Subject: Small separating funnels for our teaching and assay labs

Hello,

We need a small separating funnel with a glass stopcock, for washing and extracting 30 mL samples. We will take about 3,000 a year. Our large funnels lose too much of a sample this small at the boundary between the layers.

The funnel is filled, stoppered, shaken upside down, vented and hung up to settle. There must be at least 33 mL of room under the stopper. Misjudging the boundary by 3 mm should cost no more than 0.1 mL. The stopcock must go from open to shut in a quarter turn, show its state at a glance and need no more than 100 N mm to turn. Shaking must not loosen it, and a 10 N tug on its handle must not pull it out. The stopper must not roll away when laid on the bench.

It has to fit what we own:
- Spare stoppers to ASTM E675 size 13: taper 1:10 on the diameter, 13.4 mm at the large end, ground length 14 ± 1 mm.
- Spare stopcock plugs to ASTM E675 size 2: taper 1:10, 12 mm at the 2 mm bore, barrel 30 ± 0.5 mm long.
- Support rings 35 mm inside, with a 15 mm gap at the front.
- Receivers that take an 8 mm stem with a 45 degree tip (ASTM E1096). The stem must reach 40 mm into the neck.

Our autoclave baskets allow 200 mm of height with the stopper in. Empty, the funnel should weigh no more than 75 g, as it is shaken in one hand. Receivers knock the stem, so allow for 4 N sideways at its tip.

It will see water, ethanol, acetone, dichloromethane and dilute acids, and is autoclaved at 121 °C. We don't use it under pressure or vacuum. It must come apart for cleaning by hand, without tools.

Regards,
Laboratory supplies

**Design reasoning**

## What a 30 mL sample asks for

The loss at the boundary sets the outlet. An error of 3 mm may cost 0.1 mL, so the liquid must stand in a column of no more than 33 mm², or 6.5 mm across. The ring sets the bulb: it must be wider than 35 mm, with a slim neck below it that passes a 15 mm gap. The two E675 joints fix both tapers.

The loads are small, but they fall on glass. They are 4 N sideways at the stem's tip, a 10 N tug on the stopcock's handle, and shaking. I hold lasting tension in the glass to 7 MPa.

## A bulb that hangs in the ring and empties cleanly

| Choice | Option | Result |
|---|---|---|
| Bulb | Slim cylinder | At the full 200 mm height, 33 mL needs only 24 mm inside, or 27 mm outside. It falls through the ring. |
| | Globe | 33 mL needs 40 mm inside. Beside a 5 mm outlet its floor slopes only 7 degrees, so drops stay behind. |
| | **Pear** | Its cone slopes 57 degrees from level, drains cleanly and sits in the ring. |
| Holding the plug | Friction alone | Each turn can work the greased cone loose. |
| | Nut on a threaded tail | The user sets the pull. At 20 N the cone carries 400 N, and 0.08 × 400 × 6 = 192 N mm is too stiff. |
| | Rubber ring | Dichloromethane that weeps past the cone swells it. |
| | **Spring clip** | The pull is set by its shape, and it comes off by hand. |

The pear is 43 mm across. Its cone holds 13 mL, the straight part 22 and the shoulder 4. Rounding takes off nearly 3, and the throat and neck add 0.6, which leaves about 37 mL under the stopper.

The bulb wall is about 1.5 mm. At 3 mm, some 5,700 mm² of bulb would gain 19 g and the funnel would weigh 83 g.

## Throat, waist and stem

Above the stopcock the bore is 5 mm for a length of about 5 mm. Three millimetres of that column hold 19.6 × 3 = 59 mm³, or 0.06 mL. Only about 0.3 mL lies between the plug and the foot of the cone.

The waist just under the bulb is the weak section when the stem is knocked. There the moment is 4 N × 88.7 mm = 355 N mm. An 8 mm tube with a 5 mm bore, carried up to the bulb, would see 8.3 MPa. I thicken the waist to about 9.1 mm outside, which brings it to 5.4 MPa.

The stopcock's axis lies 70 mm above the tip. The upright handle then ends 52 mm above the tip, and the stem keeps its 8 mm diameter for 49 mm.

## The stopcock: one cone does three jobs

The 1:10 cone is bearing, seal and inward stop. The plug's 2 mm bore lies in line with the handle, so an upright handle means open. The barrel's ports are 3 mm, which keeps the bore clear with the plug up to 0.5 mm off its place.

Bore and port part company at asin(1.5/6) + asin(1/6) = 24 degrees. At 90 degrees, 66 degrees of ground land lie between them, which is 7 mm at the 6 mm radius.

The clip draws the plug in with about 5 N. The taper turns this into about 100 N on the ground face, so turning takes 0.08 × 100 × 6 = 48 N mm, plus about 6 at the clip. The 35 mm handle makes that less than 2 N at each finger.

## A clip that pushes straight on

The plug's tail has a groove whose flank stands 3 mm from the barrel's small end. The clip is a strip folded like a hairpin, and it goes into this gap fold first. Its nose is 2.5 mm thick, so it enters unpinched. The fold is formed 9 degrees and the ridge 5 degrees more open than they sit, and this gives the pull. An 8.2 mm slot through the fold clears the groove's 7.4 mm root.

A ridge 0.34 mm high springs up past the tail and keeps the clip on. I estimate about 10 N to push it on or pull it off.

Put on backwards, a plain hairpin would turn its ridge to the barrel and hold only by friction. Once it slipped off, the plug could work loose and spill acid or solvent over the hand. So the outer leaf's end turns back over the tail as a tongue 12 mm wide, 1.5 mm clear of the tail's end. On a reversed clip the tongue's tip strikes the barrel's side, 8.2 mm from the axis, with the clip still 16.2 mm short of its place. Its nose is then 4.1 mm from the axis, while the tail beside the slot reaches only 3.0 mm, so there is nothing to grip. A 10 N push puts 10 × 5.1 = 51 N mm on the tongue's bend, or about 410 MPa, and it springs back.

At the fold two arms, each 4.9 mm wide and 0.25 mm thick, carry 5 N × 12 mm. Their section modulus is 0.10 mm³, so the stress is about 590 MPa. Full-hard 301 strip yields at 965 MPa or more.

A tug on the handle squeezes the clip. After 0.4 mm the turned-up ends of the inner leaf meet the outer leaf and prop it.

## The stopper

The stopper's large end stands 1 mm above the rim, so the cone seats before anything else touches. The head is an upright disc, 18.5 mm across and 5 mm thick, for twisting between finger and thumb. It stands out past the cone and stops the stopper rolling.

## Tube, press and strip

| Piece | Material | Process at 3,000 a year | What it asks of the shape |
|---|---|---|---|
| Body | Borosilicate glass 3.3 | Bulb blown and neck tooled from tube; barrel and stem sealed on; annealed; sockets ground, the seat lapped | Round forms, even walls, 4 mm blends at the barrel, beaded and rounded mouths |
| Plug | Borosilicate glass 3.3 | Pressed solid, annealed, bore diamond-drilled, cone and groove ground, cone lapped | No undercut in the mould, blended handle, rounded groove |
| Stopper | Borosilicate glass 3.3 | Pressed solid, annealed, cone ground | Disc in the parting plane, rounded rim |
| Clip | Stainless spring steel 301 | Laser-cut, formed on a multi-slide, tumbled, blackened | Bend radii of four thicknesses or more, rounded corners |

Borosilicate resists the listed liquids and the autoclave. Laser cutting avoids a blanking die, which would barely pay at this number.

The seat is lapped to a gauge read from the barrel's small end, and the plug to one read from the groove's flank. That holds the clip's gap within about 0.2 mm. No finished parts are bought; tube and strip come as stock.

## Putting it together

1. Finish, wash and gauge the body.
2. Push the plug in from the barrel's large end.
3. Lay the clip's flat leaf on the barrel's end, with the tongue outside the tail, and push it, fold first, into the groove until it snaps.
4. Set the stopper and test for leaks with water.

The user greases the plug.

## Against the brief

| Target | Verdict |
|---|---|
| 33 mL under the stopper | Met: about 37 mL |
| 0.1 mL for a 3 mm error | Met: 0.06 mL in the throat |
| Quarter turn, state visible | Met: 7 mm of land when shut; handle in line with the bore |
| 100 N mm to turn | To be tested: about 54 when moving, perhaps 80 to start |
| Stays seated when shaken | To be tested: 5 N on a 16 g plug equals about 30 times its weight |
| 10 N tug | To be tested: I expect the plug to lift just under 0.5 mm and stay in |
| Stopper does not roll away | Met: the head stops it |
| E675 stopper and plug | Met at the ground joints: socket 13.3 mm at the rim; barrel 30 mm long, 13.5 and 10.5 mm at its mouths. To be tested: a spare plug takes this clip only if its tail has a matching groove and ends less than 5 mm past the groove's flank, inside the tongue. One must be measured before release; if it differs, the clip and this plug's tail must be reshaped to suit |
| 35 mm ring, 15 mm gap | Met: the cone seats in the ring, and the neck below is about 10 mm thick |
| 8 mm stem, 40 mm reach, 45 degree tip | Met: 49 mm |
| 200 mm height | Met: 181 mm |
| 75 g | Met: 28 cm³ of glass × 2.23, plus 1.9 g of clip, is 64 g |
| 4 N at the stem | Met: 5.4 MPa at the waist |
| Liquids and 121 °C | Met for the glass, autoclaved in pieces. Not settled with the stopper in, as the basket height implies: a closed funnel can build up pressure and its joints can seize, so the buyer must say whether pieces will do. To be tested for the blackened clip, which must be rinsed of acid drips |
| Apart by hand | To be tested: clip about 10 N; dry ground joints can seize |

These weak spots stay open until the buyer has answered on them:
- The stopcock can weep while its handle is pulled, and above about 20 N the clip starts to take a set. A 10 N clip is no cure: the cone would take 0.08 × 200 × 6 = 96 N mm and the clip about 12 more. If no weeping is allowed, the way the plug is held must change.
- There is no stop at shut, and the cock opens again at 180 degrees.
- Vapour can lift the stopper, so a finger stays on it during shaking. It must come out for draining, or no air gets in.

design.py (build123d, millimetres) builds the pieces and their assembly, and ends with product, the parts list, where each made piece names the folder of its shop programs. Its other words: bodies: what moves as one, the first standing still; joints: a tree, each at 0 in the pose drawn; after: joints that move first; holds_by: the pair that keeps a setting, or hand, or load; loose: taken away before the rest moves; flexible: thin and springy; stops: copies that meet at the end of a range; order: each copy with the way it comes from, and how far; show: about six seconds of the product at work; stands: false if it is held, hung or bolted down; mounted: what a wall, door or bench holds; comes_out: pulls right out; bends: pressed aside as the other moves; yearly: how many are made in a year; spec: the ratings, loads, sizes and flows of such a product.

FILE: design.py
"""Squibb separatory funnel, 30 mL, with a size 2 glass stopcock and a size 13 stopper."""
from math import cos, radians, sin

from build123d import *


GLASS = "borosilicate glass 3.3"
STRIP = "stainless spring steel 301"
TAPER = 1 / 10  # on the diameter, in both ground joints
MOUTH_R = 0.5  # tooled lead-ins and the fire-polished tip

# Stopcock, ASTM E675 size 2
COCK_Z = 70
PLUG_D = 12  # at the bore
BORE_D = 2
PORT_D = 3  # the bore stays clear with the plug 0.5 off its place
BARREL_L = 30
END = BARREL_L / 2
SMALL_BEAD_D, LARGE_BEAD_D = 18.8, 21.2
ARM_D, SEAL_R = 11.2, 4  # both arms at the barrel, and their blend into it
ARM_FOOT, PORT_END = 6, 8  # from the plug's axis

# Neck and stopper, ASTM E675 size 13
RIM_Z = 160
GAUGE_D, GAUGE_Z = 13.4, RIM_Z + 1  # the stopper's large end stands 0.5 to 1.5 above the rim
SOCKET_L = 15
HEAD_D, HEAD_Z, HEAD_BLEND = 18.5, 10.5, 0.6
HEAD_T, HEAD_EDGE_R = 5, 2

# Bulb, and the 8 mm stem with the 45 degree tip of ASTM E1096
BULB_D, WAIST_Z = 43, 90.5
SHOULDER_R, BELLY_R, WAIST_R = 20, 18, 8
WALL = 1.5
STEM_D, TIP_ANGLE = 8, 45
TIP_Z = -0.7  # the point of the cut, before it is fire-polished
STEM_BORE = STEM_D - 2 * WALL

# Clip: a slotted strip folded into a wedge, which goes fold first between barrel and tail
CLIP_W, CLIP_SPAN, SLOT_W = 18, 3, 8.2
STRIP_T = 0.25
BEND_R = 4 * STRIP_T
LEAF_END, CATCH_AT = 12, -2.8  # the outer leaf's flat, from the plug's axis
CATCH_ANGLE, CATCH_L = 25, 0.3  # a ridge that springs up past the tail
RAMP_ANGLE = 7  # its lead-in from the fold
INNER_L, SLIT_W = 21, 1  # the inner leaf, and the gap between its two arms
STOP_GAP = 0.4  # a pull on the handle closes it, then the arms' ends prop the outer leaf
STOP_L = CLIP_SPAN - 2 * STRIP_T - BEND_R - STOP_GAP
LEAF_CORNER, ARM_CORNER = 2, 0.8
TONGUE_GAP, TONGUE_TIP, TONGUE_W = 5, -8, 12  # back over the tail's end; it strikes the barrel if the clip is reversed
FOLD_SPREAD, RIDGE_SPREAD = 9, 5  # degrees that these bends open when free, for a pull of about 5 N on the plug
RAMP_DROP = CLIP_SPAN - STRIP_T + CATCH_L * sin(radians(CATCH_ANGLE)) - (2 * BEND_R + STRIP_T) * cos(radians(CATCH_ANGLE))
RAMP_L = RAMP_DROP / sin(radians(RAMP_ANGLE))
CLIP_BENDS = [  # from the outer leaf on: angle as fitted, spread, and the straight that follows
    (-CATCH_ANGLE, 0, CATCH_L),
    (CATCH_ANGLE + RAMP_ANGLE, RIDGE_SPREAD, RAMP_L),
    (180 - RAMP_ANGLE, FOLD_SPREAD, INNER_L),
    (90, 0, STOP_L),
]

# Plug, along x from its bore
TAIL_X, SHOULDER_X, HANDLE_X = -21.5, 18, 27.6
GROOVE_X = -END - CLIP_SPAN  # the flank that the clip presses on
GROOVE_D, GROOVE_END = 7.4, -END + 1  # it runs out inside the barrel
ROOT_R, RUN_OUT_R, LIP_R = 0.5, 1, 0.3
SHANK_D = 11.8
HANDLE_L, HANDLE_W, HANDLE_BLEND = 35, 10.4, 1.5
WING_END_W, WING_END_R = 4.8, 3
HANDLE_T = 13

PLUG_OUT, CLIP_OUT, STOPPER_OUT = 40, 20, 25  # travels that free them


def plug_r(x):
    return (PLUG_D + TAPER * x) / 2


def socket_r(z):
    return (GAUGE_D + TAPER * (z - GAUGE_Z)) / 2


# Half outlines: radius, place along the axis, and the corner's radius where it is rounded
STEM = [(STEM_D / 2, TIP_Z - 1), (STEM_D / 2, 50, 6), (4.7, 53, 8), (ARM_D / 2, COCK_Z - ARM_FOOT)]
STEM_ROOM = [(STEM_BORE / 2, TIP_Z - 1), (STEM_BORE / 2, 57.5, 8), (PORT_D / 2, COCK_Z - PORT_END, 2)]
BULB = [
    (ARM_D / 2, COCK_Z + ARM_FOOT), (5.1, 84, 10), (4.2, WAIST_Z, WAIST_R),  # upper arm
    (BULB_D / 2, 117.5, BELLY_R), (BULB_D / 2, 136.5, SHOULDER_R),  # pear
    (8.1, 143.5, 2), (8.6, RIM_Z - 2.8, 3), (10.2, RIM_Z - 0.8, 0.7), (9.3, RIM_Z, 0.7),  # neck and beaded lip
]
BULB_ROOM = [
    (PORT_D / 2, COCK_Z + PORT_END, 2), (STEM_BORE / 2, 82, 6), (STEM_BORE / 2, WAIST_Z, WAIST_R + WALL),
    (BULB_D / 2 - WALL, 118, BELLY_R - WALL), (BULB_D / 2 - WALL, 135.6, SHOULDER_R - WALL),
    (6.4, 142.7, 2),  # run-out under the ground band
]
SOCKET = [(socket_r(z), z) for z in (RIM_Z - SOCKET_L, RIM_Z)]
BARREL = [
    (SMALL_BEAD_D / 2, -END, 1.4), (SMALL_BEAD_D / 2, -12.8, 1.2), (8.2, -11.3, 2),
    (8.8, 10.8, 2), (LARGE_BEAD_D / 2, 12.4, 1.5), (LARGE_BEAD_D / 2, END, 1.5),
]
SEAT = [(plug_r(-END), -END), (plug_r(END), END)]
TAIL = [(plug_r(TAIL_X), TAIL_X, 1)]
GROOVE = [
    (plug_r(GROOVE_X), GROOVE_X, LIP_R), (GROOVE_D / 2, GROOVE_X, ROOT_R),
    (GROOVE_D / 2, GROOVE_END, RUN_OUT_R), (plug_r(GROOVE_END), GROOVE_END, LIP_R),
]
PLUG_CONE = TAIL + GROOVE + [(plug_r(SHOULDER_X), SHOULDER_X)]
SHANK = [(SHANK_D / 2, SHOULDER_X + 0.6, 0.8), (SHANK_D / 2, HANDLE_X)]
STOPPER_CONE = [(socket_r(GAUGE_Z - SOCKET_L), -SOCKET_L, 0.8), (GAUGE_D / 2, 0)]
STOPPER_PEAK = [(1, 7.5)]  # the shoulder runs up into the head

ABOUT_X = Plane((0, 0, 0), x_dir=(0, 1, 0), z_dir=(0, 0, -1))


def half_section(rows):
    """The face between a half outline and its axis."""
    with BuildSketch() as half:
        Polygon((0, rows[0][1]), *[row[:2] for row in rows], (0, rows[-1][1]), align=None)
        for r, along, radius in (row for row in rows if len(row) == 3):
            fillet(half.vertices().sort_by_distance((r, along))[0], radius)
    return half.face()


def make_body():
    """Bulb and stem, fused to the stopcock's barrel."""
    cock_plane, cock_axis = ABOUT_X.offset(-COCK_Z), Axis((0, 0, COCK_Z), (1, 0, 0))
    with BuildPart() as body:
        revolve(cock_plane * half_section(BARREL), cock_axis)
        revolve(Plane.XZ * half_section(STEM + BULB), Axis.Z)
        fillet(body.edges().filter_by(GeomType.BSPLINE), SEAL_R)
        revolve(Plane.XZ * half_section(STEM_ROOM + BULB_ROOM + SOCKET), Axis.Z, mode=Mode.SUBTRACT)
        revolve(cock_plane * half_section(SEAT), cock_axis, mode=Mode.SUBTRACT)
        for mouth in ((0, 0, RIM_Z), (END, 0, COCK_Z), (-END, 0, COCK_Z)):
            fillet(body.edges().filter_by(GeomType.CIRCLE).sort_by_distance(mouth)[0], MOUTH_R)
        split(bisect_by=Plane(Pos(-STEM_D / 2, 0, TIP_Z) * Rot(0, -TIP_ANGLE, 0)))  # drip tip
        fillet(body.faces().filter_by(GeomType.PLANE).sort_by(Axis.Z)[0].edges(), MOUTH_R)
    return body.part


def make_plug(cone=PLUG_CONE, drilled=True):
    """Ground cone with a T-handle; the bore lies in line with the handle."""
    wing = HANDLE_L / 2
    with BuildPart() as handle:
        with BuildSketch(Plane.XZ) as spindle:
            with BuildLine():
                side = ThreePointArc((WING_END_W / 2, -wing), (HANDLE_W / 2, 0), (WING_END_W / 2, wing))
                Polyline(side @ 1, (0, wing), (0, -wing), side @ 0)
            make_face()
            fillet(spindle.vertices().group_by(Axis.X)[-1], WING_END_R)
        revolve(axis=Axis.Z)
        scale(by=(1, HANDLE_T / HANDLE_W, 1))
    with BuildPart() as plug:
        revolve(ABOUT_X * half_section(cone + SHANK), Axis.X)
        add(Pos(HANDLE_X, 0, 0) * handle.part)
        fillet(plug.edges(Select.NEW), HANDLE_BLEND)
        if drilled:
            Hole(BORE_D / 2)
    return plug.part


def make_stopper(cone=STOPPER_CONE):
    """Ground cone with a penny head; z = 0 is the gauge line."""
    with BuildPart() as stopper:
        with BuildSketch(Plane.XZ), Locations((0, HEAD_Z)):
            Circle(HEAD_D / 2)
        extrude(amount=HEAD_T / 2, both=True)
        fillet(stopper.edges().filter_by(GeomType.CIRCLE), HEAD_EDGE_R)
        revolve(Plane.XZ * half_section(cone + STOPPER_PEAK), Axis.Z)
        fillet(stopper.edges(Select.NEW), HEAD_BLEND)
    return stopper.part


def make_clip():
    """As fitted: the outer leaf lies on the groove's flank at x = 0, the inner leaf on the barrel."""
    with BuildPart() as clip:
        with BuildSketch():
            with BuildLine():
                run = Line((0, LEAF_END), (0, CATCH_AT))
                for angle, _, length in CLIP_BENDS:
                    bend = JernArc(run @ 1, run % 1, BEND_R + STRIP_T if angle > 0 else BEND_R, angle)
                    run = Line(bend @ 1, bend @ 1 + (bend % 1) * length)
                offset(amount=STRIP_T, side=Side.RIGHT)
            make_face()
        extrude(amount=CLIP_W / 2, both=True)
        # The slot ends sooner in the inner leaf, which stops on the groove's root, clear of its radii
        for slot_end, depth in ((SLOT_W / 2, CLIP_SPAN / 2), (GROOVE_D / 2, CLIP_SPAN)):
            with BuildSketch(Plane.YZ), Locations((slot_end, 0)):
                SlotOverall(INNER_L, SLOT_W, align=(Align.MAX, Align.CENTER))
            extrude(amount=depth, both=True, mode=Mode.SUBTRACT)
        with BuildSketch(Plane.YZ.offset(STRIP_T)):
            Rectangle(LEAF_END, SLIT_W, align=(Align.MIN, Align.CENTER))
        extrude(amount=CLIP_SPAN, mode=Mode.SUBTRACT)
        corners = clip.edges().filter_by(lambda edge: abs(edge.length - STRIP_T) < 1e-6)
        leaf = corners.group_by(Axis.Y)[-1]
        stops = corners.filter_by(Axis.Y).group_by(Axis.X)[0]
        slit = corners.sort_by_distance((CLIP_SPAN, GROOVE_D / 2, 0))[:2]
        fillet(stops + slit, ARM_CORNER)
        fillet(leaf, LEAF_CORNER)
        with BuildSketch():  # the tongue, from the middle of the outer leaf's end
            with BuildLine():
                inside = JernArc((0, LEAF_END), (0, 1), TONGUE_GAP / 2, 180)
                outside = JernArc((STRIP_T, LEAF_END), (0, 1), TONGUE_GAP / 2 + STRIP_T, 180)
                Line(inside @ 0, outside @ 0)
                Polyline(inside @ 1, (-TONGUE_GAP, TONGUE_TIP), (-TONGUE_GAP - STRIP_T, TONGUE_TIP), outside @ 1)
            make_face()
        extrude(amount=TONGUE_W / 2, both=True)
        fillet(clip.edges().filter_by(Axis.X).group_by(Axis.X)[0], LEAF_CORNER)
    return clip.part


if __name__ == "__main__":
    assembly = Compound(children=[
        Location((0, 0, 0)) * make_body(),  # Body-1
        Location((0, 0, COCK_Z)) * make_plug(),  # Plug-1
        Location((GROOVE_X, 0, COCK_Z)) * make_clip(),  # Clip-1
        Location((0, 0, GAUGE_Z)) * make_stopper(),  # Stopper-1
    ])

by_handle = {"grip": "Plug-1", "at": [HANDLE_X, 0, COCK_Z], "hold": "Body-1"}
# Torque: the clip's 5 N, with friction of 0.08 in the greased cone and 0.25 on the groove's flank
turning = {"joint": "cock.turn", **by_handle, "by": [["Plug-1", "Body-1"], ["Plug-1", "Clip-1"], "Clip-1", "grease"]}
drawing = {"joint": "cock.slide", "after": {"clip": CLIP_OUT}, **by_handle, "by": [["Plug-1", "Body-1"], "grease"],
           "source": "estimated"}
clipping = {"joint": "clip", "grip": "Clip-1", "at": [GROOVE_X + CLIP_SPAN / 2, LEAF_END - LEAF_CORNER, COCK_Z],
            "hold": "Body-1", "by": [["Clip-1", "Plug-1"], ["Clip-1", "Body-1"]]}
stoppering = {"joint": "stopper.slide", "grip": "Stopper-1", "at": [0, 0, GAUGE_Z + HEAD_Z], "hold": "Body-1",
              "by": [["Stopper-1", "Body-1"]], "source": "estimated"}
tilting = {"grip": "Body-1", "at": [0, 0, (WAIST_Z + RIM_Z) / 2], "by": ["weight"]}


def act(name, move, curve):
    return {"act": name, "source": "worked", **move, "from": curve[0][0], "to": curve[-1][0], "curve": curve}


product = {
    "name": "Squibb separatory funnel, 30 mL, glass stopcock",
    "yearly": 3000,
    "pieces": {  # the ground cones and sockets are frosted, not clear
        "Body": {"folder": "body", "material": GLASS, "finish": "clear"},
        "Plug": {"folder": "plug", "material": GLASS, "finish": "clear"},
        "Clip": {"folder": "clip", "material": STRIP, "finish": "blackened steel", "flexible": True},
        "Stopper": {"folder": "stopper", "material": GLASS, "finish": "clear"},
    },
    "bodies": {"funnel": ["Body-1"], "plug": ["Plug-1"], "clip": ["Clip-1"], "stopper": ["Stopper-1"]},
    "joints": [
        # The plug turns all round inside the clip, which stays with the barrel and draws the cone in
        # Only the slide needs the clip off, so its "after" stands in the two acts that slide the plug
        {"name": "cock", "type": "turn-slide", "on": "funnel", "moves": "plug", "at": [0, 0, COCK_Z], "axis": [1, 0, 0],
         "range": [0, PLUG_OUT], "comes_out": True, "holds_by": ["Plug-1", "Body-1"]},
        {"name": "clip", "type": "slide", "on": "funnel", "moves": "clip", "at": [GROOVE_X, 0, COCK_Z], "axis": [0, 1, 0],
         "range": [0, CLIP_OUT], "comes_out": True, "after": {"cock.slide": 0}, "holds_by": ["Clip-1", "Plug-1"]},
        {"name": "stopper", "type": "turn-slide", "on": "funnel", "moves": "stopper", "at": [0, 0, RIM_Z], "axis": [0, 0, 1],
         "range": [0, STOPPER_OUT], "loose": True, "holds_by": ["Stopper-1", "Body-1"]},
    ],
    "stops": [
        {"joint": "cock.slide", "at": 0, "between": ["Plug-1", "Body-1"]},
        {"joint": "clip", "at": 0, "between": ["Clip-1", "Plug-1"]},
        {"joint": "stopper.slide", "at": 0, "between": ["Stopper-1", "Body-1"]},
    ],
    "bends": [["Clip-1", "Plug-1"]],
    "order": [
        {"put": ["Body-1"]},
        {"put": ["Plug-1"], "from": [1, 0, 0], "travel": PLUG_OUT},
        {"put": ["Clip-1"], "from": [0, 1, 0], "travel": CLIP_OUT},
        {"put": ["Stopper-1"], "from": [0, 0, 1], "travel": STOPPER_OUT},
    ],
    "show": [
        {"move": {"cock.turn": 90}, "seconds": 1},
        {"move": {"stopper.turn": 30}, "seconds": 0.5},
        {"move": {"stopper.slide": STOPPER_OUT}, "seconds": 1},
        {"move": {"cock.turn": 0}, "seconds": 1.5},
        {"move": {"cock.turn": 90}, "seconds": 1},
        {"move": {"stopper.slide": 0, "stopper.turn": 0}, "seconds": 1},
    ],
    "stands": False,
    "mounted": ["Body-1"],  # not fastened: it lies loose in a support ring or in the hand
    "spec": {
        "size": [56, 43, 181], "grams": 64,
        "mates": [],  # the ASTM stopper and stopcock are no NS joints
        "wetted": ["Body-1", "Plug-1", "Stopper-1"],
        "meets": ["water", "ethanol", "acetone", "dichloromethane", "acid", "autoclave"],
        "range_c": [0, 121],
        "flows": [{"of": "water", "bar": 0.01, "in": [0, 0, RIM_Z - SOCKET_L - 2], "out": [0, 0, STEM_D],
                   "open": {"cock.turn": 0}, "shut": {"cock.turn": 90}, "bore": BORE_D}],
        "acts": [
            act("seat the greased plug", drawing, [[PLUG_OUT, 0], [1, 0.2], [0.2, 2], [0, 5]]),
            act("push the clip on", clipping, [[CLIP_OUT, 0], [12.4, 0], [11, 9], [7.5, 5], [1.5, 5], [0.5, 1], [0, 2.5]]),
            act("shut the stopcock", turning, [[0, 0], [2, 80], [8, 55], [90, 55]]),
            act("ground joint: seat the stopper", stoppering, [[STOPPER_OUT, -0.1], [0.1, -0.1], [0, 7]]),
            act("invert and shake, a finger on the stopper", tilting, [[0, 0], [45, 11], [90, 16], [135, 11], [180, 0]]),
            act("vent: a half turn, through open to shut", turning, [[90, 0], [88, 80], [82, 55], [-90, 55]]),
            act("ground joint: lift the stopper", stoppering, [[0, 5], [0.1, 0.1], [STOPPER_OUT, 0.1]]),
            act("open the stopcock to drain", turning, [[-90, 0], [-88, 80], [-82, 55], [0, 55]]),
            act("shut the stopcock at the boundary", turning, [[0, 0], [2, 80], [8, 55], [90, 55]]),
            act("pour the upper layer from the neck", tilting, [[0, 0], [45, 14], [90, 19], [120, 17]]),
            act("pull the clip off", clipping, [[0, 2.5], [0.7, 10], [1.5, 5.5], [8, 5.5], [10.5, 6.5], [12.4, 0], [CLIP_OUT, 0]]),
            act("draw the plug for cleaning", drawing, [[0, 5], [0.5, 1], [2, 0.2], [PLUG_OUT, 0]]),
        ],
    },
}
